**Kick-off: desktop AI vision companion**

We need a small desk device that watches a room or a workbench, listens, and talks back through a language model over Wi-Fi. It has a camera, a speaker, a round touch screen that shows a face, and a thumb wheel that scrolls and clicks. Buyers are hobbyists, small offices and integrators who add their own sensors. We plan 20,000 a year, as a middle-priced consumer product.

**Targets**
- At most 80 mm high, 75 mm wide and 25 mm deep; under 80 g, without stand or cable.
- Lit screen at least 32 mm across. Camera view at least 100 degrees.
- Speech understood at 2 m, also when it hangs on a wall.
- 5 V supply, 2.5 W at most. With the plug pulled, it keeps watching for 45 minutes.
- Dry rooms up to 30 °C. While watching, the skin stays within 20 K of the room, also on a wall.
- The wheel clicks at under 4 N and survives 50 N in the same direction.
- The screen takes 50 N at its centre, also when the unit stands on a tripod. Each USB socket takes 20 N from its plug.

**It must mate with**
- USB-C cables at the bottom and at the back; plug bodies up to 12.35 x 6.5 mm.
- A microSD card, changed without opening the case.
- A 2 x 4 header at 2.54 mm pitch and a four-pin Grove plug at 2.0 mm, both from behind.
- Our stand: a 3.5 mm plate with two M3 x 10 screws. Seen from the front, one is 10 mm left of and 31.3 mm above the screen's centre, the other 24.5 mm straight below it. Two hooks need pockets 5.2 x 4.6 mm, 2 mm deep, on the middle line, 3.5 and 15.2 mm below the centre.
- Our tripod adapter: it uses the lower screw and a seat 7.5 mm wide and 0.5 mm deep, open to the bottom edge.

A user must be able to reset it with a paper clip. Processes and suppliers are open.

The designer's answer:

The brief pulls two ways: a screen, camera, speaker, cell and five outside connectors in a 75 mm wide case, and a small wheel that must survive a 50 N thumb. I settle the face first, then the depth, then the wheel.

**Where the face has room**

A 1.45 inch round LCD lights 36.8 mm, and its bonded touch glass is 49.2 mm across. A plain round case with the screen in its middle and the camera beside it needs a radius of 24.75 (glass and gap) + 1 + 11.4 (camera ring) + 1.6 (wall) = 38.75 mm, so it is 77.5 mm wide. That breaks the 75 mm limit, and most of the added rim would be empty.

So I keep a round body of 32.5 mm radius and grow only its upper left into a corner for the camera. The outline is three arcs with tangents, 65 mm wide and 69.5 mm high. At the upper right the tangent leaves a sloping shoulder. A 23 mm wheel there stands 9.2 mm proud of the shoulder, easy for a thumb, yet inside the overall height and width.

The speaker can't share the front with the camera, and a wall would cover it at the back. It goes on edge behind the left wall, below the camera. Light and microphone sit along the top.

**Spending the depth**

The cell could lie in a hole in the board, but 35 x 30 mm is over a third of a 60 mm round board. With 25 mm allowed, I stack them. From the back, in mm: floor 1.5, foam pad 2, cell 4, cushion 2, room for leads and low parts 2.9, board 1, card socket's room 2.1, well floor 1, gap 0.3, panel 2, glass 1.2. That makes 20; a guard ring round the camera window adds 0.5.

The cell is 400 mAh at 3.7 V, or 1.48 Wh. Watching takes an estimated 1.2 W; at 85% conversion it lasts 1.48 x 0.85 / 1.2 = 1.05 h. A 200 mAh cell would give half that and miss the 45 minutes.

The tall connectors fix the board's height as much as the cell does. The upright USB-C is 12 mm high and ends 0.4 mm inside the back. The Grove socket gets a 4 mm foot to reach the same level. The bottom USB-C lies on the board's rear face, behind a relief of 12.6 x 6.7 mm for the plug body.

**A wheel that clicks sideways**

An ordinary push encoder clicks along its shaft, but a thumb on the rim pushes across it. I choose an encoder whose switch works sideways, at 2.5 N. The wheel presses onto its 3 mm hexagon, so encoder and wheel turn together without gearing.

The switch closes at 0.3 mm and bottoms at 0.7 mm. If it bottomed, 50 N would go into the encoder and its solder joints. A skirt on the shell's hub cover therefore reaches into a dish in the wheel and stops it at 0.5 mm, on the thumb's side. The load acts 1.45 mm below the skirt's root. Taken as a flat wall 13.5 mm wide and 1.14 mm thick at the root, its section modulus is 2.9 mm³, so the stress is 50 x 1.45 / 2.9 = 25 MPa. PC-ABS yields near 55. This leaves out the sharp corner outside the root, which the load pulls open; it needs a radius.

A ring on the wheel's back runs in a groove of the rear cover. It has 0.3 mm of play sideways, so a knock from the side lands on the cover. In the click's direction the groove ends 0.05 mm after the skirt, as a second stop.

**Holding the board and taking the pushes**

Five 2 x 8 thread-forming screws pass through posts of the cover and through the board, then 5 mm into bosses of the shell. The seam stays 0.15 mm open, so the screws clamp the board and not the rims. The encoder's peg and a moulded pin locate it.

The rear USB socket sits 9.3 mm from one screw, on a span of about 34.5 mm to the next. At 20 N the moment is 20 x 9.3 x 25.2 / 34.5 = 136 N mm. A strip of board 10 mm wide and 1 mm thick sees 82 MPa, well below FR4's bending strength of some 300. The bottom socket pushes in the board's plane, on four soldered legs.

On the screen, 50 N spreads over 449 mm² of foam tape, or 0.11 MPa. Whether the glass bends enough to close the 0.3 mm gap behind the panel has still to be worked out. The tripod is the harder case: its screw is 24.5 mm below the centre, so the moment is 1.2 N m. I tie that boss to the lip, and to a raised fence wall between two posts. I estimate 34 MPa there, still to be tested. The same wall bars a stray reset pin from the cell.

**Sound, picture and light**

A small speaker open at the back cancels itself. I give it a closed box with 0.8 cm³ of air in two chambers, one behind the speaker and one behind the camera, with a screw post between them. Foam seals its front to the grille. The microphone gets a silicone boot, squeezed between shell and board, so that it hears the outside and not the case.

The camera's 8.5 mm holder is pressed between crush ribs against four shoulders. Its 120 degree lens sits 0.6 mm behind the window, so neither mask nor guard ring enters the view.

**How it is made**

At 20,000 a year I mould the housing. Metal would shield the antenna, and printing that many would cost too much labour in finishing. Shell and cover are white PC-ABS; wheel, speaker box and cap are ABS; the light pipe is clear PC. The shell needs two slides, one for the bottom openings and one for grille and card slot. The cover pulls straight. Tapes and foams are die-cut. The board is six-layer FR4 with parts on both faces. Display, camera, cell, encoder, speaker and connectors are bought.

**Putting it together**

Board, camera, speaker box and cover with cell are built up separately. Tapes, window, mesh and display go into the shell from the front; then it is turned over once. Light pipe and microphone boot are pressed in. The board enters tilted, because its bottom socket reaches into the wall. The display's flex folds round the board's edge and is pressed into its socket. Camera, speaker box and wheel follow.

The cell's leads lie in a loop, long enough for the cover to rest beside the shell while they are plugged in. No cable crosses a moving joint. Five screws give access for repair; the display, though, is taped in and must be pushed out.

**Check against the brief**

- Size: met, 69.5 x 65 x 20.5 mm of 80 x 75 x 25.
- Mass: met by estimate, 65 g of 80, of which bought parts, without screws and inserts, are 26 g.
- Screen and view: met, 36.8 mm (least 32) and 120 degrees (least 100).
- Speech at 2 m: to be tested. The side grille stays open on a wall.
- Supply: 5 V met; 2.5 W missed when it watches at full volume: 1.64 + 1 x 5 / 4.3 = 2.8 W, before the amplifier's loss. The amplifier must be capped, or watching paused while it talks, and the draw measured. Charging at the full 0.2 A would add up to 1 W, so the charger must cut its own current and never lift the whole unit above 2.5 / 5 = 0.5 A; charging then takes longer. Neither limit is in the model yet.
- 45 minutes: about 63 by calculation, to be tested; missed in a 30 °C room, where the cell can't recharge, on a wall or off it. On a wall this starts at 44 - 21 = 23 °C.
- Skin: on the plug, 5 V drops to 4.3 V before the converters, so watching makes 1.2 / 0.85 x 5 / 4.3 = 1.64 W of heat, which over some 11,500 mm² at 10 W/m²K gives 14 K. To be tested. Missed on a wall: with the back against it about 7,800 mm² is left, which gives 21 K. The charger's limit leaves it 0.5 - 1.64 / 5 = 0.17 A, so charging adds 0.17 x (5 - 3.7) = 0.22 W and makes it 24 K.
- Wheel: click met at 2.5 N, under 4; 50 N isn't shown until the corner at the skirt's root is rounded and worked out, then to be tested.
- Screen at 50 N: to be tested, on the tripod above all.
- USB at 20 N: the board holds by calculation; the solder joints are to be tested.
- Bottom USB-C: not shown. A 6.5 mm plug body has (6.7 - 6.5) / 2 = 0.1 mm a side, less draft, no more than mouldings scatter; the relief must be widened.
- Rear USB-C, card, header, Grove, stand, tripod adapter and reset: met, with the socket 0.4 mm inside the back, a slot of 11.4 x 1.3 mm for a card of 11 x 1, pitches of 2.54 and 2.0, pockets and seat as asked, and a 2.2 mm pin hole. An M3 x 10 through the plate goes in 6.5 mm, in a blind hole of 7.6.
- Cost: not costed.

Some weak spots stay open. On the tripod, 50 N at the top of the lit area has a lever of 24.5 + 18.4 = 42.9 mm and gives 2.1 N m, which the cover isn't sized for: 34 x 42.9 / 24.5 = 60 MPa is above yield. The brief asks for 50 N only at the centre, but a finger can land anywhere, so the boss needs stiffer braces. There is no heat spreader, so the skin over the processor gets hotter than the means above; how hot must be worked out, and a spreader added if it passes 20 K. Charging pauses at about 44 °C, so a unit in a 30 °C room, at 30 + 14 = 44 °C on a desk and 30 + 21 = 51 °C on a wall, stops charging. While plugged in, the vision processor must take fewer pictures a second, to keep all heat below (44 - 30) x 0.078 = 1.1 W until the cell is full, and below 20 x 0.078 = 1.56 W after that; how far below, and whether it still watches well enough, has to be tested. Wheel and rear sockets are unsealed, which suits dry rooms only. The vision processor's pin order and pad are my assumption and must be set from its data sheet before boards are ordered. The antenna's matching parts must be trimmed in the closed case.

**On the plug it runs too hot**

The model below doesn't have the slower watching. The picture rate that keeps the heat within those limits has still to be found, and it holds up the release, as the brief's skin and running time hang on it.

design.py (build123d, millimetres) builds the pieces and their assembly, and ends with product, the parts list, where each made piece names the folder of its shop programs. Its other words: bodies: what moves as one, the first standing still; joins: how the copies of a body hold; joints: a tree, each at 0 in the pose drawn; holds_by: the pair that keeps a setting, or hand, or load; flexible: thin and springy; stops: copies that meet at the end of a range; cables: drawn only; order: each copy with the way it comes from, and how far; show: about six seconds of the product at work; in_place: wound, tied or threaded where it sits; yearly: how many are made in a year; spec: the ratings, loads, sizes and flows of such a product; turn: leaves its place by turning. Part 1 of 2:

FILE: design.py
"""A desk camera and voice companion with a round touch screen and a thumb wheel that turns and clicks."""
import functools
import math

from build123d import *


# Sizes are those of the face: X to its right, Y to its top, from the screen's middle; Z from the back. It lies on its back, top to the right.
LYING = Rot(0, 0, -90)
UP = (Align.CENTER, Align.CENTER, Align.MIN)
DOWN = (Align.CENTER, Align.CENTER, Align.MAX)
DRAFT = 1
PIN_DRAFT = 0.6
FIT = 0.1  # play between mouldings
GRIP = 0.04  # by which a plug is larger than its socket
CRUSH, CRUSH_R = 0.2, 0.3  # press of the crush ribs across a fit, twice a moulding's scatter; their radius

# Housing: the outline is drawn round three circles (x, y, radius)
BODY_R = 32.5
OUTLINE = ((0, 0, BODY_R), (0.5, 27, 10), (-24.2, 28.7, 8.3))
FACE = ((0, 0, 28), (0, 27, 7.5), (-24, 28.8, 6.3))  # the flat of the face; from it the rim falls to the edge
DEPTH = 20
EDGE_Z = 19.3
EDGE_R, BACK_R = 0.3, 0.9
SEAM_Z = 1.5
RIM_Z = SEAM_Z + 0.15  # the seam stays a hair open, so that the screws clamp the board
WALL = 1.6
RIB = 1
ROOT_R = 0.4
CEILING_Z = 18.3  # inside of the face

# Screen
GLASS_D, GLASS_T, GLASS_GAP = 49.2, 1.2, 0.15
TAPE_T = 0.5
LEDGE_Z = DEPTH - GLASS_T - TAPE_T
WELL_D, WELL_Z = 43, 16.5  # room for the panel
PANEL_D, PANEL_T, PANEL_TAB = 39.6, 2, (14, 20)  # 36.8 lit; the driver's ledge, wide and down from the middle
PANEL_KEY, KEY_Z = (2, 18.8), 18.2  # a key on each side of that ledge clocks the screen: its width, how far down it begins, and its top
FLEX_WINDOW = ((-7, 0), (-7, -14), (-9.5, -16.5), (-5, -20), (5, -20), (11.5, -16), (11.5, -6), (8, -4), (8, 0))
CHIP_WINDOW_AT, CHIP_WINDOW = (9.5, 10.8), (9, 8.5)

# Camera
CAMERA_AT = FACE[2][:2]
WINDOW_D, WINDOW_T, WINDOW_Z = 9.6, 0.5, 19.7
MASK_D, MASK_T = 6.4, 0.2
GUARD_D, GUARD_H, GUARD_NOTCH = 11.4, 0.5, 1
LENS_D, LENS_Z, LENS_HOLE = 6.6, 19.2, 7
CAMERA_W, CAMERA_Z, CAMERA_H = 8.5, 11.8, 5.2
CAMERA_SEAT_Z = CAMERA_Z + CAMERA_H
CAMERA_RIB, CAMERA_RIB_PITCH = (2.8, 4), 5.8  # length and height of the ribs that grip its holder
DUST_RING_D, DUST_RING_T = 9.6, 1.8  # squeezed to 1.3

# Status light and microphone
LIGHT_AT, LIGHT_D, LIGHT_Z, LIGHT_BEVEL = (-14.5, 31.3), 2.6, 19.3, 0.4
PIPE_D, PIPE_Z = 3.6, 14.6  # the LED, 0.35 behind it, keeps it captive
MIC_AT, MESH, MESH_T = (-6, 31.3), (9.8, 3), 0.2
MESH_SEAT, MESH_Z, MESH_BEVEL = (10, 3.2), 19.6, 0.2
MESH_TAPE_T = 0.1
MIC_HOLE, MIC_PITCH = 1.5, 2.8
MIC, MIC_PORT_X = (4.72, 3.76, 1.25), 1.05  # its port lies toward one end of the lid
DUCT, DUCT_R, DUCT_SQUEEZE = (8.8, 6.2), 1.2, 0.6  # a boot over the whole microphone, squeezed by 11% onto the board
DUCT_ROOM, DUCT_WAY = (5.2, 4.2, 1.7), (3.6, 1.8)
HOLDER_Z = 16.9  # the frame round light pipe and duct

# Thumb wheel
WHEEL_AT = (16.7, 25.2)
WHEEL_D, WHEEL_Z, WHEEL_T = 23, 6.8, 3.5
TEETH, TOOTH_TURN = 12, -2
SCALLOP_R, SCALLOP_DEEP = 5.5, 0.65
RING_D, RING_W, RING_H = 19.4, 1, 0.6
TOOTH_EDGE = 0.2
WEB_Z, WEB_T, WHEEL_HUB_D, DISH_D = 7.4, 1.4, 5.6, 15.6
SPIGOT_D, SPIGOT_Z, SPIGOT_PLAY = 10, 1.8, 0.3  # the ring that runs in the cover's groove
CLICK, CLICK_TURN = 0.5, 235  # travel, and its way from +X: square to the shoulder
SKIRT_Z, SKIRT_FROM = 9.2, 1.6  # the hub cover reaches into the wheel's dish, outward from here, and ends the click
ENCODER_STROKE = 0.7  # its switch closes at 0.3, and it never bottoms
NOTCH_D = WHEEL_D + 2 * CLICK
HUB_D, HUB_Z, HUB_TOP, HUB_EDGE, HUB_WALL = 15.6, 11.2, 17.8, 1.6, 1.6
LOBE_D, FILLER_Z = 13.4, 5.8  # the cover's lobe behind the wheel; it closes the notch up to here
ENCODER_D, ENCODER_H, SLIDER, PEG_D = 10.4, 2.8, (6, 5, 1.6), 2
ENCODER_LEGS, LEG_HOLE = ((0, -3.8), (0, 3.8)), 1.2  # soldered through the board
SHAFT_AF, SHAFT_L = 3, 2.6  # hexagon

# Board
BOARD_Z, BOARD_T, BOARD_INSET = 12.4, 1, 2.5
BOARD_TOP = BOARD_Z + BOARD_T
EAR_D = 11.4
BOX_CUT, TAB = (-18.2, 5.7), (-23.9, 20.5, 5.8)  # inner corner of the cut-out for speaker and camera; end, middle and width of the screw's tab in it
BOARD_PIN_AT, BOARD_PIN_D, BOARD_PIN_BOSS = (-15.3, 22.3), 1.5, 2.6  # with the encoder's peg it locates the board
FLEX_CUT = (24, -6.5)  # inner corner of the notch for the display's flex
SCREWS = ((1.8, 31.7), (25.2, 11), (15.8, -22.2), (-20.4, -17.5), (-21, 20.5))
SCREW_D, SCREW_L, SCREW_HEAD, SCREW_HOLE, PILOT_D = 2, 8, (3.8, 1.6), 2.2, 1.6
BOSS_D, POST_D, POST_BORE, POST_FLOOR = 4.4, 5.9, 4.1, 2
PILOT_Z = BOARD_Z - POST_FLOOR + SCREW_L + 0.5  # the screws go 5 into their bosses and stop 0.5 short
FLEX_W, FLEX_T, FLEX_R, STIFFENER = 8.5, 0.12, 1.5, (3.6, 0.2)
FLEX_SOCKET, FLEX_PLUG = (7.9, 2.6, 1), (6, 1.5, 0.7)  # Molex SlimStack, 24 ways at 0.4 pitch, mated 1 high
FLEX_Z, FLEX_RUN_Z = BOARD_Z - FLEX_SOCKET[2] - FLEX_T / 2, BOARD_TOP + 1.4

# Bottom: USB Type-C receptacle, mouth 8.34 x 2.56 in a shell of 8.94 x 3.26
USB_MOUTH, USB_SHELL, USB_TONGUE = (8.34, 2.56), (8.94, 3.26), (6.69, 0.7)
USB_L, USB_AXIS, USB_Y = 7.35, 1.68, -31
USB_LEGS = ((4.32, 3.105, 1.7), (4.32, -1.075, 1.4))  # x, y and length of their slots
PORT_Z = BOARD_Z - USB_AXIS
PORT, PORT_RELIEF, PORT_RELIEF_DEEP = (9.4, 3.7), (12.6, 6.7), 1.25
PIN_HOLE_X, PIN_HOLE_D = 9.7, 2.2
LAMP_SKIN = 0.6  # the left hole is blind: the charge lamp glows through its floor

# Left side
SPEAKER_Y, SPEAKER_Z, SPEAKER = 15.7, 10.4, (15, 11, 3)
GRILLE_HOLE, GRILLE_PITCH, GRILLE_PANEL, PANEL_R = 1.5, (2.9, 3.3), (15, 9), 1.5
BOX_X, BOX_DEEP, BOX_WALL, SPEAKER_LEDGE = -29.7, 5.4, 1.1, 0.6
BOX = (SPEAKER[0] + 2 * BOX_WALL, SPEAKER[1] + 2 * BOX_WALL)
BOX_BACK, BOX_Z = BOX_X + BOX_DEEP, SPEAKER_Z - BOX[1] / 2
# Two chambers shut in 0.8 cm3 of air behind the speaker: from and to in X, Y and Z
BULGE = ((BOX_BACK, -18.5), (8.3, 17.2), (4.4, 15.2))
STOOL = ((-28.1, -18.6), (23.9, 32.6), (BOX_Z, CAMERA_Z - 0.2))  # behind the camera
CAP_T, CAP_PILOT, TONGUE = 1, 0.6, (1.2, 1.4, 6)
VENT_X, VENT_HOLE, VENT_D, VENT_T = 1.8, 1, 3, 0.2  # a hole in the cap, under a mesh, evens out the air's pressure in the box
GUIDE_Z, GUIDE_LAP, RAMP = (8.5, 5), 1, (0.7, 1.5)  # tips of the two rails that the box slides down, their lap behind it, and a ramp's depth and height
LEAD_SLOT_Z, LEAD_SLOT, LEAD_X = 6.8, (4.2, 1.8), -26.3  # open to the rim, so that the leads are laid in with their plug on
GASKET, GASKET_T, GASKET_WEB = (17, 13), 1.5, 1.8  # squeezed to 1.05; its opening clears the speaker's surround
CARD_Y, CARD_SLOT, CARD_SCOOP, CARD_FUNNEL = -2.2, (11.4, 1.3), (13.7, 3.6), 35  # takes a microSD card, 11 x 1
CARD_SOCKET, CARD_X, CARD_Z = (14.7, 14.5, 1.8), -29.3, BOARD_TOP + 1  # a latched card ends in the funnel, within a fingernail's reach
CARD_WAY_R, CARD_R, CARD_FLARE = 4, 0.3, (CARD_SCOOP[1] - CARD_SLOT[1]) / 2
SCOOP_R = CARD_R + CARD_FLARE
LANYARD_TURNS, LANYARD_W, LANYARD_R = (108, 162), 1.6, 4.4

# Back
LIP_Z, COLLAR_Z = 3.3, 3.8
EXPANSION_AT, EXPANSION = (-6, 16.3), (24.6, 5.8)  # window for Grove socket and header
HEADER_PITCH, HEADER_H, GROVE_PITCH, GROVE, GROVE_SHIFT = 2.54, 8.5, 2, (10.2, 5.1, 8), 0.35
GROVE_FOOT = 4  # brings its mouth to the back, so that a plug stands out
REAR_USB_H, REAR_USB_LEGS = 12, (4.8, 4.3)
INSERTS, INSERT_D, INSERT_L, INSERT_BOSS = ((-10, 31.3), (0, -24.5)), 4, 4, 7.2  # M3
INSERT_HOLE = 7.6  # takes an M3 x 10 through a plate of 3.5
ADAPTER_SEAT, ADAPTER_Y = (7.5, 0.5), -19.5  # wide and deep, for the tripod adapter
STAND_SLOTS, STAND_SLOT = ((0, -3.5), (0, -15.2)), (5.2, 4.6, 2)
LABEL_AT, LABEL = (-17, 1), (23, 18, 0.2)
CELL_AT, CELL, CELL_BOARD = (1, -3.1), (35, 30, 4), 4
CELL_PAD, CELL_PAD_T, CELL_GAP, FENCE_Z = (33, 28), 2, 0.5, 6.4
CELL_Z, ROOF_Z = SEAM_Z + CELL_PAD_T, STAND_SLOT[2] + RIB
PAD_NOTCH = (STAND_SLOT[0] + 3 * RIB, STAND_SLOTS[0][1] + STAND_SLOT[1] / 2 + 1.5 * RIB - CELL_AT[1])  # round the roofs of the stand slots: width and end
CUSHION, CUSHION_T = (CELL[0] - CELL_BOARD, CELL[1]), 2  # shields the pouch from the board, the leads and a stray pin
BEAM_Z, BRACE_Z, APRON_Z = 10.2, 8.2, 6.2  # the fence's lower run, the braces of the tripod's boss, and the lip before it
BRACE_W, BRACE_PITCH, BRACE_TURNS = 1.2, 4.4, (40, 90, 140)
BOX_RIB_PITCH = 4.5
WIRE_D, WIRE_PITCH, LOOP_R, LOOP_Z = 0.6, 1, 6, 9.9  # the cell's leads lie in a loop on the cushion
PLUG_SOCKET_H, PLUG_H = 4.25, 6.3  # JST SH, top entry

# Parts on the board that are pieces: x, y, turn, and whether on its rear face
PARTS = {
    "bottom usb": (0, USB_Y + USB_L / 2, 0, True),
    "rear usb": (24.5, 1.7, 90, True),
    "header": (-12.4, EXPANSION_AT[1], 0, True),
    "grove": (0.5, EXPANSION_AT[1] - GROVE_SHIFT, 0, True),
    "encoder": (*WHEEL_AT, CLICK_TURN - 180, True),
    "reset": (PIN_HOLE_X, -25.6, 0, True),
    "cell": (-24, -9, 90, True),
    "speaker": (-21.5, 1.5, 0, True),
    "display": (18.5, -11.3, 90, True),
    "camera": (-13.4, CAMERA_AT[1], -90, True),
    "card": (CARD_X + CARD_SOCKET[1] / 2, CARD_Y, -90, False),
    "microphone": (*MIC_AT, 0, False),
    "light": (*LIGHT_AT, 0, False),
}


def lean(height, angle=DRAFT):
    return height * math.tan(math.radians(angle))


def polar(radius, angle, about=(0, 0)):
    return about[0] + radius * math.cos(math.radians(angle)), about[1] + radius * math.sin(math.radians(angle))


def on_board(part):
    x, y, turn, rear = PARTS[part]
    return Pos(x, y, BOARD_Z if rear else BOARD_TOP) * Rot(0, 0, turn) * Rot(0, 180 * rear, 0)


def teardrop(z, inset=0.0, circles=OUTLINE):
    """Three arcs and the tangents between them, at height z."""
    ways = [math.degrees(math.atan2(b[1] - a[1], b[0] - a[0]) - math.acos((a[2] - b[2]) / math.dist(a[:2], b[:2]))) for a, b in zip(circles, circles[1:] + circles[:1])]
    with BuildSketch(Plane.XY.offset(z)) as sketch:
        with BuildLine():
            for k, (x, y, r) in enumerate(circles):
                start, sweep, after = ways[k - 1], (ways[k] - ways[k - 1]) % 360, circles[(k + 1) % 3]
                arc = ThreePointArc(*(polar(r - inset, start + sweep * t, (x, y)) for t in (0, 0.5, 1)))
                Line(arc @ 1, polar(after[2] - inset, ways[k], after))
        make_face()
    return sketch.sketch


def from_left(x, y, z):
    """A sketch plane that looks into the left side: across it run Y, then Z."""
    return Plane((x, y, z), x_dir=(0, 1, 0), z_dir=(1, 0, 0))


def from_below(x, y, z):
    """A sketch plane that looks into the bottom."""
    return Plane((x, y, z), x_dir=(1, 0, 0), z_dir=(0, 1, 0))


def middle(span):
    return (span[0] + span[1]) / 2


def extent(span):
    return span[1] - span[0]


def rail(length, height, round_nose=False):
    """A rib that hangs from z = 0 and bears with its end at x = 0; a ramp at its tip leads the other piece in."""
    with BuildPart() as rib:
        with BuildSketch():
            with Locations((length / 2, 0)):
                SlotOverall(length, RIB) if round_nose else Rectangle(length, RIB)
        extrude(amount=-height, taper=PIN_DRAFT)
        with BuildSketch(Plane.XZ):
            Polygon((0, RAMP[1] - height), (0, -height), (RAMP[0], -height), align=None)
        extrude(amount=RIB, both=True, mode=Mode.SUBTRACT)
    return rib.part


@functools.cache
def hub_skirt():
    """The wall of the wheel's dish meets it at the end of the click, in line with the thumb, so that the encoder takes no overload."""
    high, radius = HUB_Z - SKIRT_Z, DISH_D / 2 - FIT + lean(SKIRT_Z - WEB_Z - WEB_T)
    with BuildPart() as skirt:
        with Locations((*polar(CLICK - FIT, CLICK_TURN, WHEEL_AT), SKIRT_Z)):
            Cone(radius, radius + lean(high), high, align=UP)
        chamfer(skirt.edges().group_by(Axis.Z)[0], 0.2)
        with Locations((*WHEEL_AT, SKIRT_Z)):
            Cone(HUB_D / 2 - HUB_WALL + lean(high), HUB_D / 2 - HUB_WALL, high, align=UP, mode=Mode.SUBTRACT)
        with Locations(Pos(*polar(-SKIRT_FROM, CLICK_TURN, WHEEL_AT), SKIRT_Z) * Rot(0, 0, CLICK_TURN)):
            Box(HUB_D, 2 * HUB_D, high, align=(Align.MIN, Align.CENTER, Align.MIN), mode=Mode.SUBTRACT)
    return skirt.part


@functools.cache
def shell_skin():
    with BuildPart() as skin:
        extrude(teardrop(RIM_Z), amount=EDGE_Z - RIM_Z, taper=DRAFT)
        loft([teardrop(EDGE_Z, lean(EDGE_Z - RIM_Z)), teardrop(DEPTH, circles=FACE)], ruled=True)
        fillet(skin.edges().filter_by(lambda e: abs(e.center().Z - EDGE_Z) < 0.01), EDGE_R)
        with BuildPart(mode=Mode.PRIVATE) as hub:
            with Locations((*WHEEL_AT, HUB_Z)):
                Cone(HUB_D / 2, HUB_D / 2 - lean(HUB_TOP - HUB_Z), HUB_TOP - HUB_Z, align=UP)
            fillet(hub.edges().group_by(Axis.Z)[-1], HUB_EDGE)
        add([hub.part, hub_skirt()])
        with Locations((*CAMERA_AT, DEPTH)):  # guard ring round the camera's window
            Cone(GUARD_D / 2 + 0.3, GUARD_D / 2 - 0.1, GUARD_H, align=UP)
        fillet(skin.edges().group_by(Axis.Z)[-1], 0.4)
        with Locations((*CAMERA_AT, DEPTH + FIT)):
            Box(2 * GUARD_D, GUARD_NOTCH, GUARD_H, align=UP, mode=Mode.SUBTRACT)
            Box(GUARD_NOTCH, 2 * GUARD_D, GUARD_H, align=UP, mode=Mode.SUBTRACT)
    return skin.part


@functools.cache
def shell_room():
    """The hollow of the front shell, with all that stands in it."""
    with BuildPart() as room:
        extrude(teardrop(0, WALL - lean(RIM_Z)), amount=CEILING_Z, taper=DRAFT)
        fillet(room.edges().group_by(Axis.Z)[-1], ROOT_R)
        with Locations((*WHEEL_AT, 0)):  # notch for the wheel; room for the encoder under the hub cover
            Cone(NOTCH_D / 2 + lean(HUB_Z), NOTCH_D / 2, HUB_Z, align=UP)
            Cone(HUB_D / 2 - HUB_WALL + lean(HUB_Z), HUB_D / 2 - HUB_WALL - lean(HUB_TOP - WALL - HUB_Z), HUB_TOP - WALL, align=UP)
        add(hub_skirt(), mode=Mode.SUBTRACT)
        with BuildSketch():  # two mouths of the lanyard's channel
            for turn in LANYARD_TURNS:
                with Locations(polar(OUTLINE[2][2] - WALL / 2, turn, OUTLINE[2])):
                    Rectangle(3 * WALL, LANYARD_W + 2 * lean(LIP_Z, 3), rotation=turn)
        extrude(amount=LIP_Z, taper=3)
        corner, way_h = Vector(CARD_X, CARD_Y - CARD_SOCKET[0] / 2), BOARD_TOP + CARD_SOCKET[2] + 0.5
        with Locations(corner - corner.normalized() * (CARD_WAY_R - 0.35)):  # way for the corner of the card socket
            Cone(CARD_WAY_R + lean(way_h), CARD_WAY_R, way_h, align=UP)
        with BuildSketch(Plane.XZ):  # underside of the display's ledge and well
            ledge, well = GLASS_D / 2 + GLASS_GAP + RIB, WELL_D / 2 + RIB
            Polygon((0, WELL_Z - RIB), (well, WELL_Z - RIB), (well + 0.2, LEDGE_Z - RIB), (ledge, LEDGE_Z - RIB), (ledge + 0.5, CEILING_Z + 1), (0, CEILING_Z + 1), align=None)
        revolve(axis=Axis.Z, mode=Mode.SUBTRACT)
        with BuildSketch(Plane.XY.offset(HOLDER_Z)):  # frames that grip the microphone duct by its ends, and the light pipe by three crush ribs
            with Locations(((LIGHT_AT[0] + SCREWS[0][0]) / 2 - 1, MIC_AT[1])):
                SlotOverall(SCREWS[0][0] - LIGHT_AT[0] + PIPE_D, PIPE_D + 2 * RIB)
            with Locations(MIC_AT):
                RectangleRounded(DUCT[0] + 2 * RIB, DUCT[1] + 2 * RIB, RIB / 2)
                RectangleRounded(DUCT[0] - CRUSH, DUCT[1], DUCT_R, mode=Mode.SUBTRACT)
            with Locations(LIGHT_AT):
                Circle(PIPE_D / 2 + FIT, mode=Mode.SUBTRACT)
                with PolarLocations((PIPE_D - CRUSH) / 2 + CRUSH_R, 3):
                    Circle(CRUSH_R)
        extrude(amount=CEILING_Z - HOLDER_Z, mode=Mode.SUBTRACT)
        with Locations((*LIGHT_AT, HOLDER_Z)):  # lead-in
            Cone(PIPE_D / 2 + 0.2, PIPE_D / 2 - 0.2, 0.4, align=UP)
        with BuildSketch(Plane.XY.offset(HOLDER_Z)):
            with Locations(MIC_AT):
                RectangleRounded(DUCT[0] + 0.4, DUCT[1] + 0.4, DUCT_R + 0.2)
        extrude(amount=0.4, taper=45)
        with BuildSketch(Plane.XY.offset(CAMERA_SEAT_Z)):  # the camera's pocket: a shoulder at each corner of its holder, and ribs that centre and clock it
            with Locations(CAMERA_AT):
                Rectangle(CAMERA_W, CAMERA_W)
                with GridLocations(CAMERA_W, CAMERA_W, 2, 2):
                    Rectangle(2 * RIB, 2 * RIB)
                Circle(DUST_RING_D / 2 + 2 * FIT, mode=Mode.SUBTRACT)
            with Locations((BOX_BACK + FIT, SPEAKER_Y + BOX[0] / 2 + 2 * FIT)):
                Rectangle(BOX_DEEP, BOX[0], align=Align.MAX, mode=Mode.SUBTRACT)
        extrude(amount=CEILING_Z - CAMERA_SEAT_Z, mode=Mode.SUBTRACT)
        ribs = [Pos(*CAMERA_AT, CEILING_Z) * Rot(0, 0, turn) * Pos((CAMERA_W - CRUSH) / 2, side * CAMERA_RIB_PITCH / 2) for turn in (0, 90, 180, 270) for side in (1, -1)]
        with Locations(*ribs[:-1]):  # the speaker box lies where the eighth would stand
            add(rail(*CAMERA_RIB, round_nose=True), mode=Mode.SUBTRACT)
        with BuildSketch(Plane.XY.offset(CEILING_Z)):  # pad behind the bottom port's relief
            with Locations((0, PORT_RELIEF_DEEP + RIB - BODY_R)):
                Rectangle(PORT_RELIEF[0] + 2 * RIB, 4, align=(Align.CENTER, Align.MAX))
        extrude(amount=PORT_Z - PORT_RELIEF[1] / 2 - RIB - CEILING_Z, taper=PIN_DRAFT, mode=Mode.SUBTRACT)
        boss_h = CEILING_Z - BOARD_TOP
        with Locations(*[(*at, BOARD_TOP) for at in (*SCREWS, WHEEL_AT)]):  # bosses for the screws and the encoder's peg
            Cone(BOSS_D / 2, BOSS_D / 2 + lean(boss_h), boss_h, align=UP, mode=Mode.SUBTRACT)
        with Locations(*[(*at, BOARD_TOP) for at in SCREWS]):
            Cylinder(PILOT_D / 2, PILOT_Z - BOARD_TOP, align=UP)
            Cone(PILOT_D / 2 + 0.3, PILOT_D / 2, 0.3, align=UP)
        with Locations((*WHEEL_AT, BOARD_TOP)):
            Cylinder(PEG_D / 2 + FIT, HUB_TOP - BOARD_TOP, align=UP)
            Cone(PEG_D / 2 + FIT + 0.3, PEG_D / 2 + FIT, 0.3, align=UP)
        with Locations((*BOARD_PIN_AT, BOARD_TOP)):
            Cone(BOARD_PIN_BOSS / 2, BOARD_PIN_BOSS / 2 + lean(boss_h), boss_h, align=UP, mode=Mode.SUBTRACT)
            Cylinder(BOARD_PIN_D / 2, BOARD_T, align=DOWN, mode=Mode.SUBTRACT)
        with Locations((*BOARD_PIN_AT, BOARD_Z)):
            Cone(BOARD_PIN_D / 4, BOARD_PIN_D / 2, 1, align=DOWN, mode=Mode.SUBTRACT)
        pad_z = BOX_Z + BOX[1] + FIT
        with BuildSketch(Plane.XY.offset(pad_z)):  # two pads over the speaker box, which the cover's ribs hold from behind
            with Locations((BOX_X, SPEAKER_Y)):
                with GridLocations(0, 3 * BOX_RIB_PITCH, 1, 2):
                    Rectangle(5, RIB)
        extrude(amount=CEILING_Z - pad_z, mode=Mode.SUBTRACT)
        box_end, cap_end = SPEAKER_Y - BOX[0] / 2 - FIT, STOOL[1][1] + CAP_T + 2 * FIT
        with BuildSketch(Plane.XY.offset(CEILING_Z)):  # its rails: one hooks round its lower end, one stands behind the cap's tongue; the gasket presses it on both
            with Locations((BOX_BACK + RIB, box_end)):
                Rectangle(BODY_R + BOX_BACK + RIB - WALL / 2, RIB, align=Align.MAX)
                with Locations((0, -RIB)):
                    Rectangle(RIB, RIB + GUIDE_LAP + FIT, align=(Align.MAX, Align.MIN))
        extrude(amount=GUIDE_Z[0] - CEILING_Z, taper=PIN_DRAFT, mode=Mode.SUBTRACT)
        with BuildSketch(Plane.XY.offset(CEILING_Z)):
            with Locations((BOX_BACK, cap_end)):
                Rectangle(1.2 * RIB, TONGUE[1] + WALL / 2, align=Align.MIN)
        extrude(amount=GUIDE_Z[1] - CEILING_Z, taper=PIN_DRAFT, mode=Mode.SUBTRACT)
        for tip, y, lap in zip(GUIDE_Z, (box_end, cap_end), (GUIDE_LAP + FIT, TONGUE[1] - FIT)):
            with BuildSketch(Plane.XZ.offset(-y)):  # ramps
                Polygon((BOX_BACK, tip), (BOX_BACK + RAMP[0], tip), (BOX_BACK, tip + RAMP[1]), align=None)
            extrude(amount=-lap)
    return room.part


def make_front_shell():
    with BuildPart() as shell:
        add(shell_skin())
        add(shell_room(), mode=Mode.SUBTRACT)
        with Locations((0, 0, LEDGE_Z)):  # seat of the glass
            Cone(GLASS_D / 2 + GLASS_GAP - lean(2), GLASS_D / 2 + GLASS_GAP, 2, align=UP, mode=Mode.SUBTRACT)
        with Locations((0, 0, WELL_Z)):
            Cone(WELL_D / 2 - lean(2), WELL_D / 2, 2, align=UP, mode=Mode.SUBTRACT)
        with BuildSketch(from_below(0, -PANEL_KEY[1], WELL_Z)):  # the panel enters the keys before the glass meets its tape
            side, high = PANEL_TAB[0] / 2 + FIT, KEY_Z - WELL_Z
            key = Polygon((side, 0), (side + PANEL_KEY[0], 0), (side + PANEL_KEY[0], -high), (side + 0.5, -high), (side, 0.5 - high), align=None)
            mirror(key, Plane.YZ)
        extrude(amount=PANEL_KEY[1] - WELL_D / 2 + 1)
        with BuildSketch(Plane.XY.offset(WELL_Z)) as windows:
            Polygon(*FLEX_WINDOW, align=None)
            with Locations(CHIP_WINDOW_AT):
                Rectangle(*CHIP_WINDOW)
            fillet(windows.vertices(), 0.6)
        extrude(amount=-RIB, mode=Mode.SUBTRACT)
        with Locations((*CAMERA_AT, WINDOW_Z - MASK_T)):
            Cylinder(WINDOW_D / 2 + FIT, 2, align=UP, mode=Mode.SUBTRACT)
        with BuildSketch(Plane.XY.offset(MESH_Z)):
            with Locations(MIC_AT):
                SlotOverall(*MESH_SEAT)
        extrude(amount=1, mode=Mode.SUBTRACT)
        with BuildSketch(Plane.XY.offset(DEPTH - MESH_BEVEL)):
            with Locations(MIC_AT):
                SlotOverall(*MESH_SEAT)
        extrude(amount=2 * MESH_BEVEL, taper=-45, mode=Mode.SUBTRACT)
        with Locations((*LIGHT_AT, DEPTH - LIGHT_BEVEL)):
            Cone(LIGHT_D / 2, LIGHT_D / 2 + LIGHT_BEVEL, LIGHT_BEVEL, align=UP, mode=Mode.SUBTRACT)
        with Locations((*CAMERA_AT, CEILING_Z)):  # lead-in for the lens
            Cone(LENS_HOLE / 2 + 0.3, LENS_HOLE / 2, 0.3, align=UP, mode=Mode.SUBTRACT)
        with BuildSketch(Plane.XY.offset(CEILING_Z)):
            with Locations(CAMERA_AT):
                Circle(LENS_HOLE / 2)
            with Locations(LIGHT_AT):
                Circle(LIGHT_D / 2)
            with Locations(MIC_AT):
                with GridLocations(MIC_PITCH, 0, 3, 1):
                    Circle(MIC_HOLE / 2)
        extrude(amount=DEPTH - CEILING_Z, mode=Mode.SUBTRACT)
        with BuildSketch(from_below(0, -BODY_R, PORT_Z)):  # USB-C port, and the hole for the reset pin
            SlotOverall(*PORT)
            with Locations((PIN_HOLE_X, 0)):
                Circle(PIN_HOLE_D / 2)
        extrude(amount=5, mode=Mode.SUBTRACT)
        with BuildPart(mode=Mode.SUBTRACT):  # its blind twin
            with BuildSketch(from_below(-PIN_HOLE_X, -BODY_R, PORT_Z)):
                Circle(PIN_HOLE_D / 2)
            extrude(amount=5)
            Cylinder(BODY_R - lean(PORT_Z - RIM_Z) - WALL + LAMP_SKIN, DEPTH, align=UP, mode=Mode.SUBTRACT)
        with BuildSketch(from_below(0, -BODY_R, PORT_Z)):
            SlotOverall(*PORT_RELIEF)
        extrude(amount=PORT_RELIEF_DEEP, taper=2, mode=Mode.SUBTRACT)
        with BuildSketch(from_left(-BODY_R, SPEAKER_Y, SPEAKER_Z)):  # speaker grille
            RectangleRounded(*GRILLE_PANEL, PANEL_R)
        extrude(amount=0.4, mode=Mode.SUBTRACT)
        with BuildSketch(from_left(-BODY_R, SPEAKER_Y, SPEAKER_Z)):
            with GridLocations(*GRILLE_PITCH, 4, 2):
                Circle(GRILLE_HOLE / 2)
        extrude(amount=WALL + 0.5, mode=Mode.SUBTRACT)
        with BuildSketch(from_left(-BODY_R, CARD_Y, CARD_Z)):  # card slot, in a funnel that leads the card to its socket and takes a fingernail
            RectangleRounded(*CARD_SLOT, CARD_R)
        extrude(amount=3.5, mode=Mode.SUBTRACT)
        with BuildSketch(from_left(-BODY_R, CARD_Y, CARD_Z)):
            RectangleRounded(*CARD_SCOOP, SCOOP_R)
        extrude(amount=CARD_FLARE / lean(1, CARD_FUNNEL), taper=CARD_FUNNEL, mode=Mode.SUBTRACT)
    return shell.part


def make_rear_cover():
    bay = (CELL[0] + 2 * CELL_GAP, CELL[1] + 2 * CELL_GAP)
    inside = Plane.XY.offset(SEAM_Z)
    with BuildPart() as cover:
        with BuildSketch():
            add(teardrop(0))
            with Locations(WHEEL_AT):
                Circle(LOBE_D / 2)
        extrude(amount=SEAM_Z)
        fillet(cover.edges().group_by(Axis.Z)[0], BACK_R)
        with BuildSketch(inside):  # lip inside the shell, led round the lanyard's channel
            add(teardrop(0, WALL + FIT))
            with Locations(polar(OUTLINE[2][2] - WALL, sum(LANYARD_TURNS) / 2, OUTLINE[2])) as corner:
                Circle(LANYARD_R, mode=Mode.SUBTRACT)
            with BuildSketch(mode=Mode.SUBTRACT):
                add(teardrop(0, WALL + FIT + RIB))
                with Locations(*corner.local_locations):
                    Circle(LANYARD_R + RIB, mode=Mode.SUBTRACT)
        extrude(amount=LIP_Z - SEAM_Z, taper=DRAFT)
        with BuildSketch(inside):  # wall that closes the wheel's notch, and the lobe's outer ring
            add(teardrop(0))
            add(teardrop(0, WALL + FIT + RIB / 2), mode=Mode.SUBTRACT)
            with Locations(WHEEL_AT):
                Circle(NOTCH_D / 2, mode=Mode.INTERSECT)
                Circle(LOBE_D / 2)
        extrude(amount=FILLER_Z - SEAM_Z, taper=DRAFT)
        mid_click, high, reach = polar(CLICK / 2, CLICK_TURN, WHEEL_AT), FILLER_Z - SEAM_Z, CLICK + FIT / 2 - SPIGOT_PLAY
        groove, pin = SPIGOT_D + 2 * SPIGOT_PLAY, SPIGOT_D / 2 - RIB - SPIGOT_PLAY - CLICK / 2
        with BuildSketch(inside):  # groove for the wheel's spigot: it takes a knock from the side, and its end backs up the click's stop
            with Locations(polar(reach / 2, CLICK_TURN, WHEEL_AT)):
                SlotOverall(groove + reach, groove, rotation=CLICK_TURN)
        extrude(amount=high, taper=-DRAFT, mode=Mode.SUBTRACT)
        with Locations((*mid_click, SEAM_Z)):
            Cone(pin, pin - lean(high, 2), high, align=UP)
            Cone(pin - 1.3 * RIB - lean(high), pin - 1.3 * RIB, high, align=UP, mode=Mode.SUBTRACT)
        with BuildSketch(inside):  # roofs of the stand slots
            with Locations(*STAND_SLOTS):
                Rectangle(STAND_SLOT[0] + 2 * RIB, STAND_SLOT[1] + 2.4 * RIB)
        extrude(amount=ROOF_Z - SEAM_Z)
        with BuildSketch(inside):  # fence round the cell
            with Locations(CELL_AT):
                RectangleRounded(bay[0] + 2.2 * RIB, bay[1] + 2.2 * RIB, 1.6)
                RectangleRounded(*bay, 0.5, mode=Mode.SUBTRACT)
        extrude(amount=FENCE_Z - SEAM_Z, taper=PIN_DRAFT)
        tripod, beam_y = INSERTS[1], CELL_AT[1] - bay[1] / 2
        with BuildSketch(inside):  # its lower run is a beam between two posts, and bars a stray pin
            with Locations((CELL_AT[0], beam_y)):
                Rectangle(bay[0] - RIB, BRACE_W, align=(Align.CENTER, Align.MAX))
        extrude(amount=BEAM_Z - SEAM_Z, taper=PIN_DRAFT)
        with BuildSketch(inside):  # braces from the tripod's boss to the lip on both sides, and to the beam
            with Locations(tripod):
                Rectangle(2 * BODY_R, BRACE_W)
                for turn in BRACE_TURNS:
                    Rectangle(BODY_R, BRACE_W, rotation=turn, align=(Align.MIN, Align.CENTER))
            Circle(BODY_R - WALL - 3 * FIT, mode=Mode.INTERSECT)
            with Locations((0, beam_y - BRACE_W / 2)):
                Rectangle(2 * BODY_R, BODY_R, align=(Align.CENTER, Align.MAX), mode=Mode.INTERSECT)
        extrude(amount=BRACE_Z - SEAM_Z, taper=PIN_DRAFT)
        with BuildSketch(inside):  # below the beam the lip is raised, and tied to the boss
            Circle(BODY_R - WALL - FIT)
            Circle(BODY_R - WALL - FIT - BRACE_W, mode=Mode.SUBTRACT)
            with Locations((0, beam_y)):
                Rectangle(2 * BODY_R, BODY_R, align=(Align.CENTER, Align.MAX), mode=Mode.INTERSECT)
            with Locations(tripod):
                with GridLocations(BRACE_PITCH, 0, 2, 1):
                    Rectangle(BRACE_W, BODY_R + tripod[1] - WALL - BRACE_W, align=(Align.CENTER, Align.MAX))
        extrude(amount=APRON_Z - SEAM_Z, taper=DRAFT)
        with Locations((0, ADAPTER_Y + RIB / 2, SEAM_Z)):  # the floor keeps its thickness behind the adapter's seat
            Box(ADAPTER_SEAT[0] + 2 * RIB, BODY_R + ADAPTER_Y - WALL - RIB / 2, ADAPTER_SEAT[1], align=(Align.CENTER, Align.MAX, Align.MIN))
        with BuildSketch(inside):  # collars of the ports; ribs that hold the speaker box
            with Locations(EXPANSION_AT):
                RectangleRounded(EXPANSION[0] + 2.2 * RIB, EXPANSION[1] + 2.2 * RIB, 1)
            with Locations(PARTS["rear usb"][:2]):
                SlotOverall(PORT[0] + 2.2 * RIB, PORT[1] + 2.2 * RIB, rotation=90)
            with Locations((BOX_BACK, SPEAKER_Y)):
                with GridLocations(0, BOX_RIB_PITCH, 1, 4):
                    Rectangle(BODY_R + BOX_BACK - WALL - FIT - RIB / 2, RIB, align=(Align.MAX, Align.CENTER))
            with Locations((BOX_BACK, SPEAKER_Y - BOX[0] / 2)):
                Rectangle(RIB, middle(STOOL[1]) - SPEAKER_Y + BOX[0] / 2 + 2, align=(Align.MAX, Align.MIN))
        extrude(amount=COLLAR_Z - SEAM_Z, taper=DRAFT)
        post_h, bore_h = BOARD_Z - SEAM_Z, BOARD_Z - POST_FLOOR
        with Locations(*[(*at, SEAM_Z) for at in SCREWS]):  # posts that clamp the board
            Cone(POST_D / 2 + lean(post_h, PIN_DRAFT), POST_D / 2, post_h, align=UP)
        with Locations(*[(*at, SEAM_Z) for at in INSERTS]):  # closed bosses of the inserts
            Cone(INSERT_BOSS / 2 + lean(INSERT_HOLE, PIN_DRAFT), INSERT_BOSS / 2, INSERT_HOLE + RIB - SEAM_Z, align=UP)
        with Locations(*SCREWS):
            Cone(POST_BORE / 2 + lean(bore_h, PIN_DRAFT), POST_BORE / 2, bore_h, align=UP, mode=Mode.SUBTRACT)
            Cylinder(SCREW_HOLE / 2, BOARD_Z, align=UP, mode=Mode.SUBTRACT)
        with Locations(*INSERTS):
            Cone(INSERT_D / 2 + 0.02, INSERT_D / 2 + 0.02 - lean(INSERT_HOLE, PIN_DRAFT), INSERT_HOLE, align=UP, mode=Mode.SUBTRACT)
        with BuildSketch():
            with Locations(EXPANSION_AT):
                RectangleRounded(EXPANSION[0] + 2 * lean(COLLAR_Z), EXPANSION[1] + 2 * lean(COLLAR_Z), 0.4)
            with Locations(PARTS["rear usb"][:2]):
                SlotOverall(PORT[0] + 2 * lean(COLLAR_Z), PORT[1] + 2 * lean(COLLAR_Z), rotation=90)
        extrude(amount=COLLAR_Z + 0.1, taper=DRAFT, mode=Mode.SUBTRACT)
        with Locations(*STAND_SLOTS):
            Box(*STAND_SLOT, align=UP, mode=Mode.SUBTRACT)
        with Locations((0, ADAPTER_Y)):
            Box(ADAPTER_SEAT[0], BODY_R, ADAPTER_SEAT[1], align=(Align.CENTER, Align.MAX, Align.MIN), mode=Mode.SUBTRACT)
        with BuildSketch():  # recess for the rating label
            with Locations(LABEL_AT):
                RectangleRounded(*LABEL[:2], 1)
        extrude(amount=LABEL[2], mode=Mode.SUBTRACT)
    return cover.part


def make_wheel():
    """Its origin is the middle of the rim's rear face."""
    web, front = WEB_Z - WHEEL_Z, WHEEL_T + RING_H
    inner = RING_D / 2 - RING_W
    with BuildPart() as wheel:
        with BuildSketch():
            Circle(WHEEL_D / 2)
            with PolarLocations(WHEEL_D / 2 - SCALLOP_DEEP + SCALLOP_R, TEETH, start_angle=180 / TEETH):
                Circle(SCALLOP_R, mode=Mode.SUBTRACT)
        extrude(amount=WHEEL_T, taper=PIN_DRAFT)
        fillet(wheel.edges().group_by(Axis.Z)[-1], TOOTH_EDGE)
        with Locations((0, 0, -RING_H)):  # a raised ring on each face
            Cylinder(RING_D / 2, WHEEL_T + 2 * RING_H, align=UP)
            Cone(inner, inner - 0.1, web + RING_H, align=UP, mode=Mode.SUBTRACT)
        with Locations((0, 0, front)):
            Cylinder(inner, RING_H + 0.2, align=DOWN, mode=Mode.SUBTRACT)
        with Locations((0, 0, web + WEB_T)):  # dish for the encoder and the hub cover's skirt
            Cone(DISH_D / 2, DISH_D / 2 + lean(front - web - WEB_T), front - web - WEB_T, align=UP, mode=Mode.SUBTRACT)
        spigot_h = WEB_Z - SPIGOT_Z
        with Locations((0, 0, web)):  # spigot and hub
            Cone(SPIGOT_D / 2, SPIGOT_D / 2 + lean(spigot_h), spigot_h, align=DOWN)
            Cone(SPIGOT_D / 2 - RIB, SPIGOT_D / 2 - RIB - lean(spigot_h), spigot_h, align=DOWN, mode=Mode.SUBTRACT)
            Cylinder(WHEEL_HUB_D / 2, SHAFT_L - WEB_T, align=DOWN)
        chamfer(wheel.edges().group_by(Axis.Z)[0], 0.3)
        fillet(wheel.edges().filter_by(GeomType.CIRCLE).filter_by(lambda e: min(abs(e.arc_center.Z - z) for z in (web, web + WEB_T)) < 0.01), ROOT_R)
        with BuildSketch(Plane.XY.offset(web + WEB_T)):  # hexagon with a crush rib on each flat
            RegularPolygon(SHAFT_AF / 2 + FIT / 2, 6, major_radius=False)
            with PolarLocations((SHAFT_AF - CRUSH) / 2 + CRUSH_R, 6, start_angle=30):
                Circle(CRUSH_R, mode=Mode.SUBTRACT)
        extrude(amount=-SHAFT_L, mode=Mode.SUBTRACT)
        with Locations((0, 0, web + WEB_T)):  # lead-in
            Cone(SHAFT_AF / 2 - 0.2, SHAFT_AF / 2 + 0.4, 0.5, align=DOWN, mode=Mode.SUBTRACT)
    return wheel.part


ON_BOX = Plane.YZ.offset(BOX_BACK)
CHAMBER = (extent(STOOL[0]) - 2 * BOX_WALL, extent(STOOL[2]) - 2 * BOX_WALL)
STOOL_END = from_below(middle(STOOL[0]), STOOL[1][1], middle(STOOL[2]))


@functools.cache
def stool_room():
    """The chamber behind the camera, and the passage that leads from it to the speaker's back."""
    floor = STOOL[1][0] + BOX_WALL
    with BuildPart() as room:
        with BuildSketch(STOOL_END):
            RectangleRounded(*CHAMBER, 0.6)
        extrude(amount=floor - STOOL[1][1], taper=PIN_DRAFT)
        fillet(room.edges().group_by(Axis.Y)[0], ROOT_R)
        with BuildSketch(from_below(middle((BOX_X + SPEAKER[2], BOX_BACK - BOX_WALL)), floor + ROOT_R, middle(STOOL[2]) + 0.3)):
            Rectangle(BOX_DEEP - SPEAKER[2] - BOX_WALL, CHAMBER[1] - 1)
        extrude(amount=SPEAKER_Y + SPEAKER[0] / 2 - 2 * SPEAKER_LEDGE - floor - ROOT_R)
    return room.part


@functools.cache
def speaker_room():
    """The speaker's seat, the air behind it, and the slot for its leads."""
    ledge, inner = Plane.YZ.offset(BOX_X + SPEAKER[2]), [size - 2 * SPEAKER_LEDGE for size in SPEAKER[:2]]
    with BuildPart() as room:
        with BuildSketch(ledge):
            with Locations((middle(BULGE[1]), middle(BULGE[2]))):
                RectangleRounded(extent(BULGE[1]) - 2 * BOX_WALL, extent(BULGE[2]) - 2 * BOX_WALL, 0.6)
        extrude(amount=BULGE[0][1] - BOX_WALL - BOX_X - SPEAKER[2], taper=PIN_DRAFT)
        fillet(room.edges().group_by(Axis.X)[-1], ROOT_R)
        with BuildSketch(ledge):
            with Locations((SPEAKER_Y, SPEAKER_Z)):
                RectangleRounded(*inner, 0.5)
        extrude(amount=BOX_DEEP - SPEAKER[2] - BOX_WALL)
        with BuildSketch(ledge):
            with Locations((SPEAKER_Y, SPEAKER_Z)):
                RectangleRounded(SPEAKER[0] + FIT, SPEAKER[1] + FIT, 1)
        extrude(amount=-SPEAKER[2])
        with BuildSketch(Plane.YZ.offset(BOX_X + 0.3)):  # lead-in, which takes the bead of glue
            with Locations((SPEAKER_Y, SPEAKER_Z)):
                RectangleRounded(SPEAKER[0] + FIT, SPEAKER[1] + FIT, 1)
        extrude(amount=-0.3, taper=-30)
        with Locations((BOX_X, SPEAKER_Y - BOX[0] / 2, LEAD_SLOT_Z)):
            Box(LEAD_SLOT[0], BOX_WALL + 2 * SPEAKER_LEDGE, LEAD_SLOT[1], align=(Align.MIN, Align.MIN, Align.CENTER))
    return room.part


def make_speaker_box():
    """The speaker's closed box; its stool also backs up the camera, which it doesn't touch."""
    with BuildPart() as box:
        with BuildSketch(ON_BOX):
            with Locations((SPEAKER_Y, SPEAKER_Z)):
                RectangleRounded(*BOX, 1)
        extrude(amount=-BOX_DEEP, taper=PIN_DRAFT)
        with BuildSketch(ON_BOX):
            with Locations((middle(BULGE[1]), middle(BULGE[2]))):
                RectangleRounded(extent(BULGE[1]), extent(BULGE[2]), 1)
        extrude(amount=extent(BULGE[0]), taper=PIN_DRAFT)
        for end in STOOL[0]:
            with BuildSketch(ON_BOX):
                with Locations((middle(STOOL[1]) + 0.5, middle(STOOL[2]))):
                    Rectangle(extent(STOOL[1]) + 1, extent(STOOL[2]))
            extrude(amount=end - BOX_BACK, taper=PIN_DRAFT)
        split(bisect_by=STOOL_END, keep=Keep.BOTTOM)
        add([speaker_room(), stool_room()], mode=Mode.SUBTRACT)
    return box.part


def make_box_cap():
    """Shuts the stool's chamber and carries the tongue for the shell's rail; its origin is the middle of its seat."""
    with BuildPart() as cap:
        with BuildSketch():
            RectangleRounded(extent(STOOL[0]), extent(STOOL[2]) - FIT, 0.4)
        extrude(amount=CAP_T)
        with BuildSketch():
            RectangleRounded(*(size - FIT for size in CHAMBER), 0.6)
        extrude(amount=-CAP_PILOT)
        chamfer(cap.edges().group_by(Axis.Z)[0], 0.3)
        with BuildSketch(Plane.XY.offset(CAP_T)):
            with Locations((BOX_BACK - middle(STOOL[0]), 0)):
                Rectangle(TONGUE[0], TONGUE[2], align=(Align.MAX, Align.CENTER))
        extrude(amount=TONGUE[1], taper=PIN_DRAFT)
        with Locations((VENT_X, 0, CAP_T)):  # vent, and the seat of its mesh
            Cylinder(VENT_HOLE / 2, CAP_T + CAP_PILOT, align=DOWN, mode=Mode.SUBTRACT)
            Cylinder(VENT_D / 2 + FIT, VENT_T, align=DOWN, mode=Mode.SUBTRACT)
    return cap.part


def make_lead_seal():
    """The sealant that fills the slot round the speaker's leads."""
    with BuildPart() as seal:
        with Locations((BOX_X, SPEAKER_Y - BOX[0] / 2, LEAD_SLOT_Z)):
            Box(LEAD_SLOT[0], BOX_WALL - FIT / 2, LEAD_SLOT[1], align=(Align.MIN, Align.MIN, Align.CENTER))
        with BuildSketch(from_below(LEAD_X, SPEAKER_Y - BOX[0] / 2, LEAD_SLOT_Z)):
            with GridLocations(0, WIRE_D + 2 * FIT, 1, 2):
                Circle(WIRE_D / 2)
        extrude(amount=BOX_WALL, mode=Mode.SUBTRACT)
    return seal.part


def make_light_pipe():
    """Its origin is the shoulder that stops on the shell."""
    with BuildPart() as pipe:
        Cone(PIPE_D / 2 + lean(HOLDER_Z - PIPE_Z), PIPE_D / 2 - lean(CEILING_Z - HOLDER_Z), CEILING_Z - PIPE_Z, align=DOWN)
        Cone((LIGHT_D - FIT) / 2, (LIGHT_D - FIT) / 2 - lean(LIGHT_Z - CEILING_Z, 2), LIGHT_Z - CEILING_Z, align=UP)
        chamfer(pipe.edges().group_by(Axis.Z)[-1], 0.2)
    return pipe.part


def make_microphone_duct():
    """Leads the sound from the three holes into a room round the microphone; its origin is the face that seals on the shell."""
    length = CEILING_Z - BOARD_TOP + DUCT_SQUEEZE
    with BuildPart() as duct:
        with BuildSketch():
            RectangleRounded(*DUCT, DUCT_R)
        extrude(amount=-length)
        with BuildSketch():
            SlotOverall(2 * MIC_PITCH + MIC_HOLE, DUCT_WAY[1])
        extrude(amount=-RIB, mode=Mode.SUBTRACT)
        with BuildSketch():
            SlotOverall(*DUCT_WAY)
        extrude(amount=-length, mode=Mode.SUBTRACT)
        with BuildSketch(Plane.XY.offset(-length)):
            RectangleRounded(*DUCT_ROOM[:2], 0.5)
        extrude(amount=DUCT_ROOM[2] + DUCT_SQUEEZE, mode=Mode.SUBTRACT)
    return duct.part

def make_microphone_mesh():
    with BuildPart() as mesh:
        with BuildSketch():
            SlotOverall(*MESH)
        extrude(amount=MESH_T)
    return mesh.part


def make_mesh_tape():
    """Holds the mesh, and is open over each sound hole."""
    with BuildPart() as tape:
        with BuildSketch():
            SlotOverall(*MESH)
            with GridLocations(MIC_PITCH, 0, 3, 1):
                Circle((MIC_HOLE + FIT) / 2, mode=Mode.SUBTRACT)
        extrude(amount=MESH_TAPE_T)
    return tape.part


def flat_ring(outside, inside, thickness):
    with BuildPart() as ring:
        with BuildSketch():
            Circle(outside / 2)
            Circle(inside / 2, mode=Mode.SUBTRACT)
        extrude(amount=thickness)
    return ring.part


def make_display_tape():
    return flat_ring(GLASS_D, WELL_D, TAPE_T)


def make_window_tape():
    return flat_ring(WINDOW_D, MASK_D, MASK_T)


def make_dust_ring():
    return flat_ring(DUST_RING_D, LENS_D, DUST_RING_T)


def make_speaker_gasket():
    with BuildPart() as gasket:
        with BuildSketch():
            RectangleRounded(*GASKET, 1)
            RectangleRounded(GASKET[0] - 2 * GASKET_WEB, GASKET[1] - 2 * GASKET_WEB, 1, mode=Mode.SUBTRACT)
        extrude(amount=GASKET_T)
    return gasket.part


def pad_corners():
    x, y, left, right = CELL_PAD[0] / 2, CELL_PAD[1] / 2, -CELL_AT[0] - PAD_NOTCH[0] / 2, -CELL_AT[0] + PAD_NOTCH[0] / 2
    return [(-x, -y), (left, -y), (left, PAD_NOTCH[1]), (right, PAD_NOTCH[1]), (right, -y), (x, -y), (x, y), (-x, y)]


def make_cell_pad():
    """It sticks to the cover's floor with its whole face."""
    with BuildPart() as pad:
        with BuildSketch() as outline:
            Polygon(*pad_corners(), align=None)
            fillet(outline.vertices(), 1)
        extrude(amount=CELL_PAD_T)
    return pad.part


def make_cell_cushion():
    with BuildPart() as cushion:
        with BuildSketch():
            RectangleRounded(*CUSHION, 1)
        extrude(amount=CUSHION_T)
    return cushion.part


def grid(dx, dy, nx, ny):
    return [((i - (nx - 1) / 2) * dx, (j - (ny - 1) / 2) * dy) for i in range(nx) for j in range(ny)]


HEADER_PINS, GROVE_PINS = grid(HEADER_PITCH, HEADER_PITCH, 4, 2), grid(GROVE_PITCH, 0, 4, 1)


@functools.cache
def board_outline():
    with BuildSketch() as outline:
        add(teardrop(0, BOARD_INSET))
        with Locations(WHEEL_AT):  # ear under the hub cover
            Circle(EAR_D / 2)
        with Locations(BOX_CUT):
            Rectangle(BODY_R, BODY_R, align=(Align.MAX, Align.MIN), mode=Mode.SUBTRACT)
        with Locations(TAB[:2]):
            Rectangle(BOX_CUT[0] - TAB[0], TAB[2], align=(Align.MIN, Align.CENTER))
        with Locations(FLEX_CUT):
            Rectangle(BODY_R, BODY_R, align=(Align.MIN, Align.MAX), mode=Mode.SUBTRACT)
        corners = (BOX_CUT, FLEX_CUT, *((BOX_CUT[0], TAB[1] + side * TAB[2] / 2) for side in (-1, 1)))
        fillet(outline.vertices().filter_by(lambda v: any(math.dist((v.X, v.Y), c) < 0.01 for c in corners)), 0.5)
        fillet(outline.vertices().filter_by(lambda v: abs(math.dist((v.X, v.Y), WHEEL_AT) - EAR_D / 2) < 0.01 and math.hypot(v.X, v.Y) < BODY_R - 1), 0.5)
    return outline.sketch


def make_main_board():
    def under(part, points):
        return [tuple((on_board(part) * Pos(*p)).position)[:2] for p in points]

    with BuildPart() as board:
        with BuildSketch():
            add(board_outline())
            with Locations(*SCREWS, WHEEL_AT):
                Circle(SCREW_HOLE / 2, mode=Mode.SUBTRACT)
            with Locations(BOARD_PIN_AT):
                Circle(BOARD_PIN_D / 2 + FIT, mode=Mode.SUBTRACT)
            for part, pins, hole in (("header", HEADER_PINS, 1), ("grove", GROVE_PINS, 0.76), ("rear usb", grid(*REAR_USB_LEGS, 2, 2), 0.7), ("encoder", ENCODER_LEGS, LEG_HOLE)):
                with Locations(*under(part, pins)):
                    Circle(hole / 2, mode=Mode.SUBTRACT)
            for x, y, length in USB_LEGS:
                with Locations(*under("bottom usb", [(x, y), (-x, y)])):
                    SlotOverall(length, 0.6, rotation=90, mode=Mode.SUBTRACT)
        extrude(amount=BOARD_T)
    return board.part


# Bought parts. Those of the board stand on z = 0, with their mouth toward -Y or +Z.
def make_cover_glass():
    with BuildPart() as glass:
        Cylinder(GLASS_D / 2, GLASS_T, align=UP)
        chamfer(glass.edges().group_by(Axis.Z)[-1], 0.15)
    return glass.part


def make_display_panel():
    with BuildPart() as panel:
        with BuildSketch():
            Circle(PANEL_D / 2)
            Rectangle(*PANEL_TAB, align=(Align.CENTER, Align.MAX))
        extrude(amount=-PANEL_T)
    return panel.part


def ribbon(points, radius):
    """A flex along (x, z) points, with round folds."""
    with BuildPart() as flex:
        with BuildSketch(Plane.XZ):
            with BuildLine():
                FilletPolyline(*points, radius=radius)
                offset(amount=FLEX_T / 2, side=Side.BOTH, kind=Kind.INTERSECTION)
            make_face()
        extrude(amount=FLEX_W / 2, both=True)
    return flex.part


def flex_plug(part):
    """The plug on a flex's end, with its stiffener behind it: it is pressed straight down into its socket."""
    with BuildPart() as end:
        with Locations(on_board(part) * Pos(0, 0, FLEX_SOCKET[2])):
            Box(FLEX_PLUG[0] + GRIP, FLEX_PLUG[1] + GRIP, FLEX_PLUG[2], align=DOWN)
            Box(FLEX_W, STIFFENER[0], FLEX_T + STIFFENER[1], align=UP)
    return end.part


def make_display_flex():
    """It leaves the driver's ledge, folds onto the panel's back, and runs through the well's floor and round the board's edge."""
    back, turn, edge = DEPTH - GLASS_T - PANEL_T - FLEX_T / 2, FLEX_CUT[0] + 1, -PANEL_TAB[1]
    with BuildPart() as flex:
        with Locations(Rot(0, 0, 90)):
            add(ribbon([(edge - FLEX_T / 2, back + 1.5), (edge - 0.8, back + 1.5), (edge - 0.8, back), (-2, back)], 0.7))
        with Locations((0, PARTS["display"][1])):
            add(ribbon([(0, back), (5.5, back), (8.5, FLEX_RUN_Z), (turn, FLEX_RUN_Z), (turn, FLEX_Z), (PARTS["display"][0], FLEX_Z)], FLEX_R))
        with Locations((0, -5, back)):  # touch controller
            Box(4, 4, 0.8, align=DOWN)
        add(flex_plug("display"))
    return flex.part


def make_camera_flex():
    """It lies flat behind the board, with one shallow bow for slack."""
    x, z, end = CAMERA_AT[0] + CAMERA_W / 2, CAMERA_Z + 0.3, PARTS["camera"][0]
    with BuildPart() as flex:
        with Locations((0, CAMERA_AT[1])):
            add(ribbon([(x + FLEX_T / 2, z), (x + 1.2, z), (x + 2.8, FLEX_Z - 0.4), (end - STIFFENER[0] / 2 - 0.3, FLEX_Z), (end, FLEX_Z)], FLEX_R))
        add(flex_plug("camera"))
    return flex.part


def make_flex_socket():
    with BuildPart() as socket:
        Box(*FLEX_SOCKET, align=UP)
        with Locations((0, 0, FLEX_SOCKET[2])):
            Box(*FLEX_PLUG[:2], FLEX_PLUG[2] + FIT, align=DOWN, mode=Mode.SUBTRACT)
        chamfer(socket.faces().sort_by(Axis.Z)[-1].inner_wires()[0].edges(), 0.3)
    return socket.part


def make_camera_window():
    with BuildPart() as window:
        Cylinder(WINDOW_D / 2, WINDOW_T, align=UP)
    return window.part


def make_camera():
    top = LENS_Z - CAMERA_Z
    with BuildPart() as camera:
        Box(CAMERA_W, CAMERA_W, CAMERA_H, align=UP)
        Cylinder(LENS_D / 2, top, align=UP)
        with Locations((0, 0, top)):
            with PolarLocations(LENS_D / 2, 4, start_angle=20):  # notches for the focusing key
                Box(0.7, 1.2, 0.4, align=DOWN, mode=Mode.SUBTRACT)
            Cone(0.8, 1.1, 0.4, align=DOWN, mode=Mode.SUBTRACT)
            Cone(2.2, 2.5, 0.1, align=DOWN, mode=Mode.SUBTRACT)
    return camera.part


def make_camera_lens():
    with BuildPart() as lens:
        Cylinder(0.7, 0.3, align=UP)
        fillet(lens.edges().group_by(Axis.Z)[-1], 0.25)
    return lens.part


def make_speaker():
    with BuildPart() as speaker:
        with BuildSketch():
            RectangleRounded(*SPEAKER[:2], 1)
        extrude(amount=-SPEAKER[2])
        with BuildSketch():  # the diaphragm lies back in its frame, inside a surround
            RectangleRounded(SPEAKER[0] - 2, SPEAKER[1] - 2, 1.5)
        extrude(amount=-0.6, mode=Mode.SUBTRACT)
        with BuildSketch(Plane.XY.offset(-0.6)):
            RectangleRounded(SPEAKER[0] - 4, SPEAKER[1] - 4, 1)
        extrude(amount=0.2)
    return speaker.part


def make_vent_mesh():
    with BuildPart() as vent:  # its ring of adhesive is open over the hole
        Cylinder(VENT_D / 2, VENT_T, align=DOWN)
    return vent.part


def make_cell():
    with BuildPart() as cell:
        with Locations((CELL_BOARD / 2, 0)):
            Box(CELL[0] - CELL_BOARD, *CELL[1:], align=UP)
        fillet(cell.edges().filter_by(Axis.X), 1)
    return cell.part


def make_cell_protection():
    with BuildPart() as taped:
        with Locations(((CELL_BOARD - CELL[0]) / 2, 0, CELL[2] / 2)):
            Box(CELL_BOARD, CELL[1] - 2, CELL[2] - 0.4)
        fillet(taped.faces().sort_by(Axis.X)[0].edges(), 0.5)
    return taped.part


def make_encoder_base():
    with BuildPart() as base:
        Cylinder(ENCODER_D / 2, ENCODER_H, align=UP)
        Cylinder(PEG_D / 2, BOARD_T + 1.8, align=DOWN)
        chamfer(base.edges().group_by(Axis.Z)[0], 0.3)
        with Locations(*ENCODER_LEGS):
            Box(0.9, 0.3, BOARD_T + 0.8, align=DOWN)
        with Locations((ENCODER_STROKE / 2, 0, (ENCODER_H - SLIDER[2]) / 2)):
            Box(SLIDER[0] + ENCODER_STROKE, SLIDER[1] + 0.06, SLIDER[2] + 0.06, align=UP, mode=Mode.SUBTRACT)
        with BuildSketch(Plane.XY.offset(ENCODER_H)):
            with Locations((ENCODER_STROKE / 2, 0)):
                SlotOverall(SHAFT_AF + ENCODER_STROKE + 0.4, SHAFT_AF + 0.4)
        extrude(amount=-1, mode=Mode.SUBTRACT)
    return base.part


def make_encoder_slider():
    with BuildPart() as slider:
        with Locations((0, 0, (ENCODER_H - SLIDER[2]) / 2 + 0.03)):
            Box(*SLIDER, align=UP)
            Cylinder(SHAFT_AF / 2 + 0.03, SLIDER[2], align=UP, mode=Mode.SUBTRACT)
            Cylinder(SHAFT_AF / 2 + 0.53, 0.5, align=UP, mode=Mode.SUBTRACT)
    return slider.part


def make_encoder_rotor():
    foot, collar = (ENCODER_H - SLIDER[2]) / 2 + 0.06, BOARD_Z - WEB_Z - WEB_T
    with BuildPart() as rotor:
        with Locations((0, 0, foot)):
            Cylinder(SHAFT_AF / 2 + 0.5, 0.44, align=UP)
            Cylinder(SHAFT_AF / 2, collar - foot, align=UP)
        with Locations((0, 0, collar)):
            Cylinder(ENCODER_D / 2 - 1, collar - ENCODER_H - FIT, align=DOWN)
        with BuildSketch(Plane.XY.offset(collar)):
            RegularPolygon(SHAFT_AF / 2, 6, major_radius=False)
        extrude(amount=SHAFT_L)
        chamfer(rotor.edges().group_by(Axis.Z)[-1], 0.3)
    return rotor.part


def usb_insert(mouth, length):
    """The insulator and tongue of a USB Type-C receptacle: 6.2 deep, the tongue 4.45 long."""
    with BuildPart() as insert:
        with BuildSketch(mouth.offset(6.2)):
            SlotOverall(USB_MOUTH[0] + GRIP, USB_MOUTH[1] + GRIP)
        extrude(amount=length - 6.2)
        with BuildSketch(mouth.offset(6.2)):
            Rectangle(*USB_TONGUE)
        extrude(amount=-4.45)
    return insert.part


BOTTOM_MOUTH, REAR_MOUTH = from_below(0, -USB_L / 2, USB_AXIS), Plane((0, 0, REAR_USB_H), x_dir=(1, 0, 0), z_dir=(0, 0, -1))
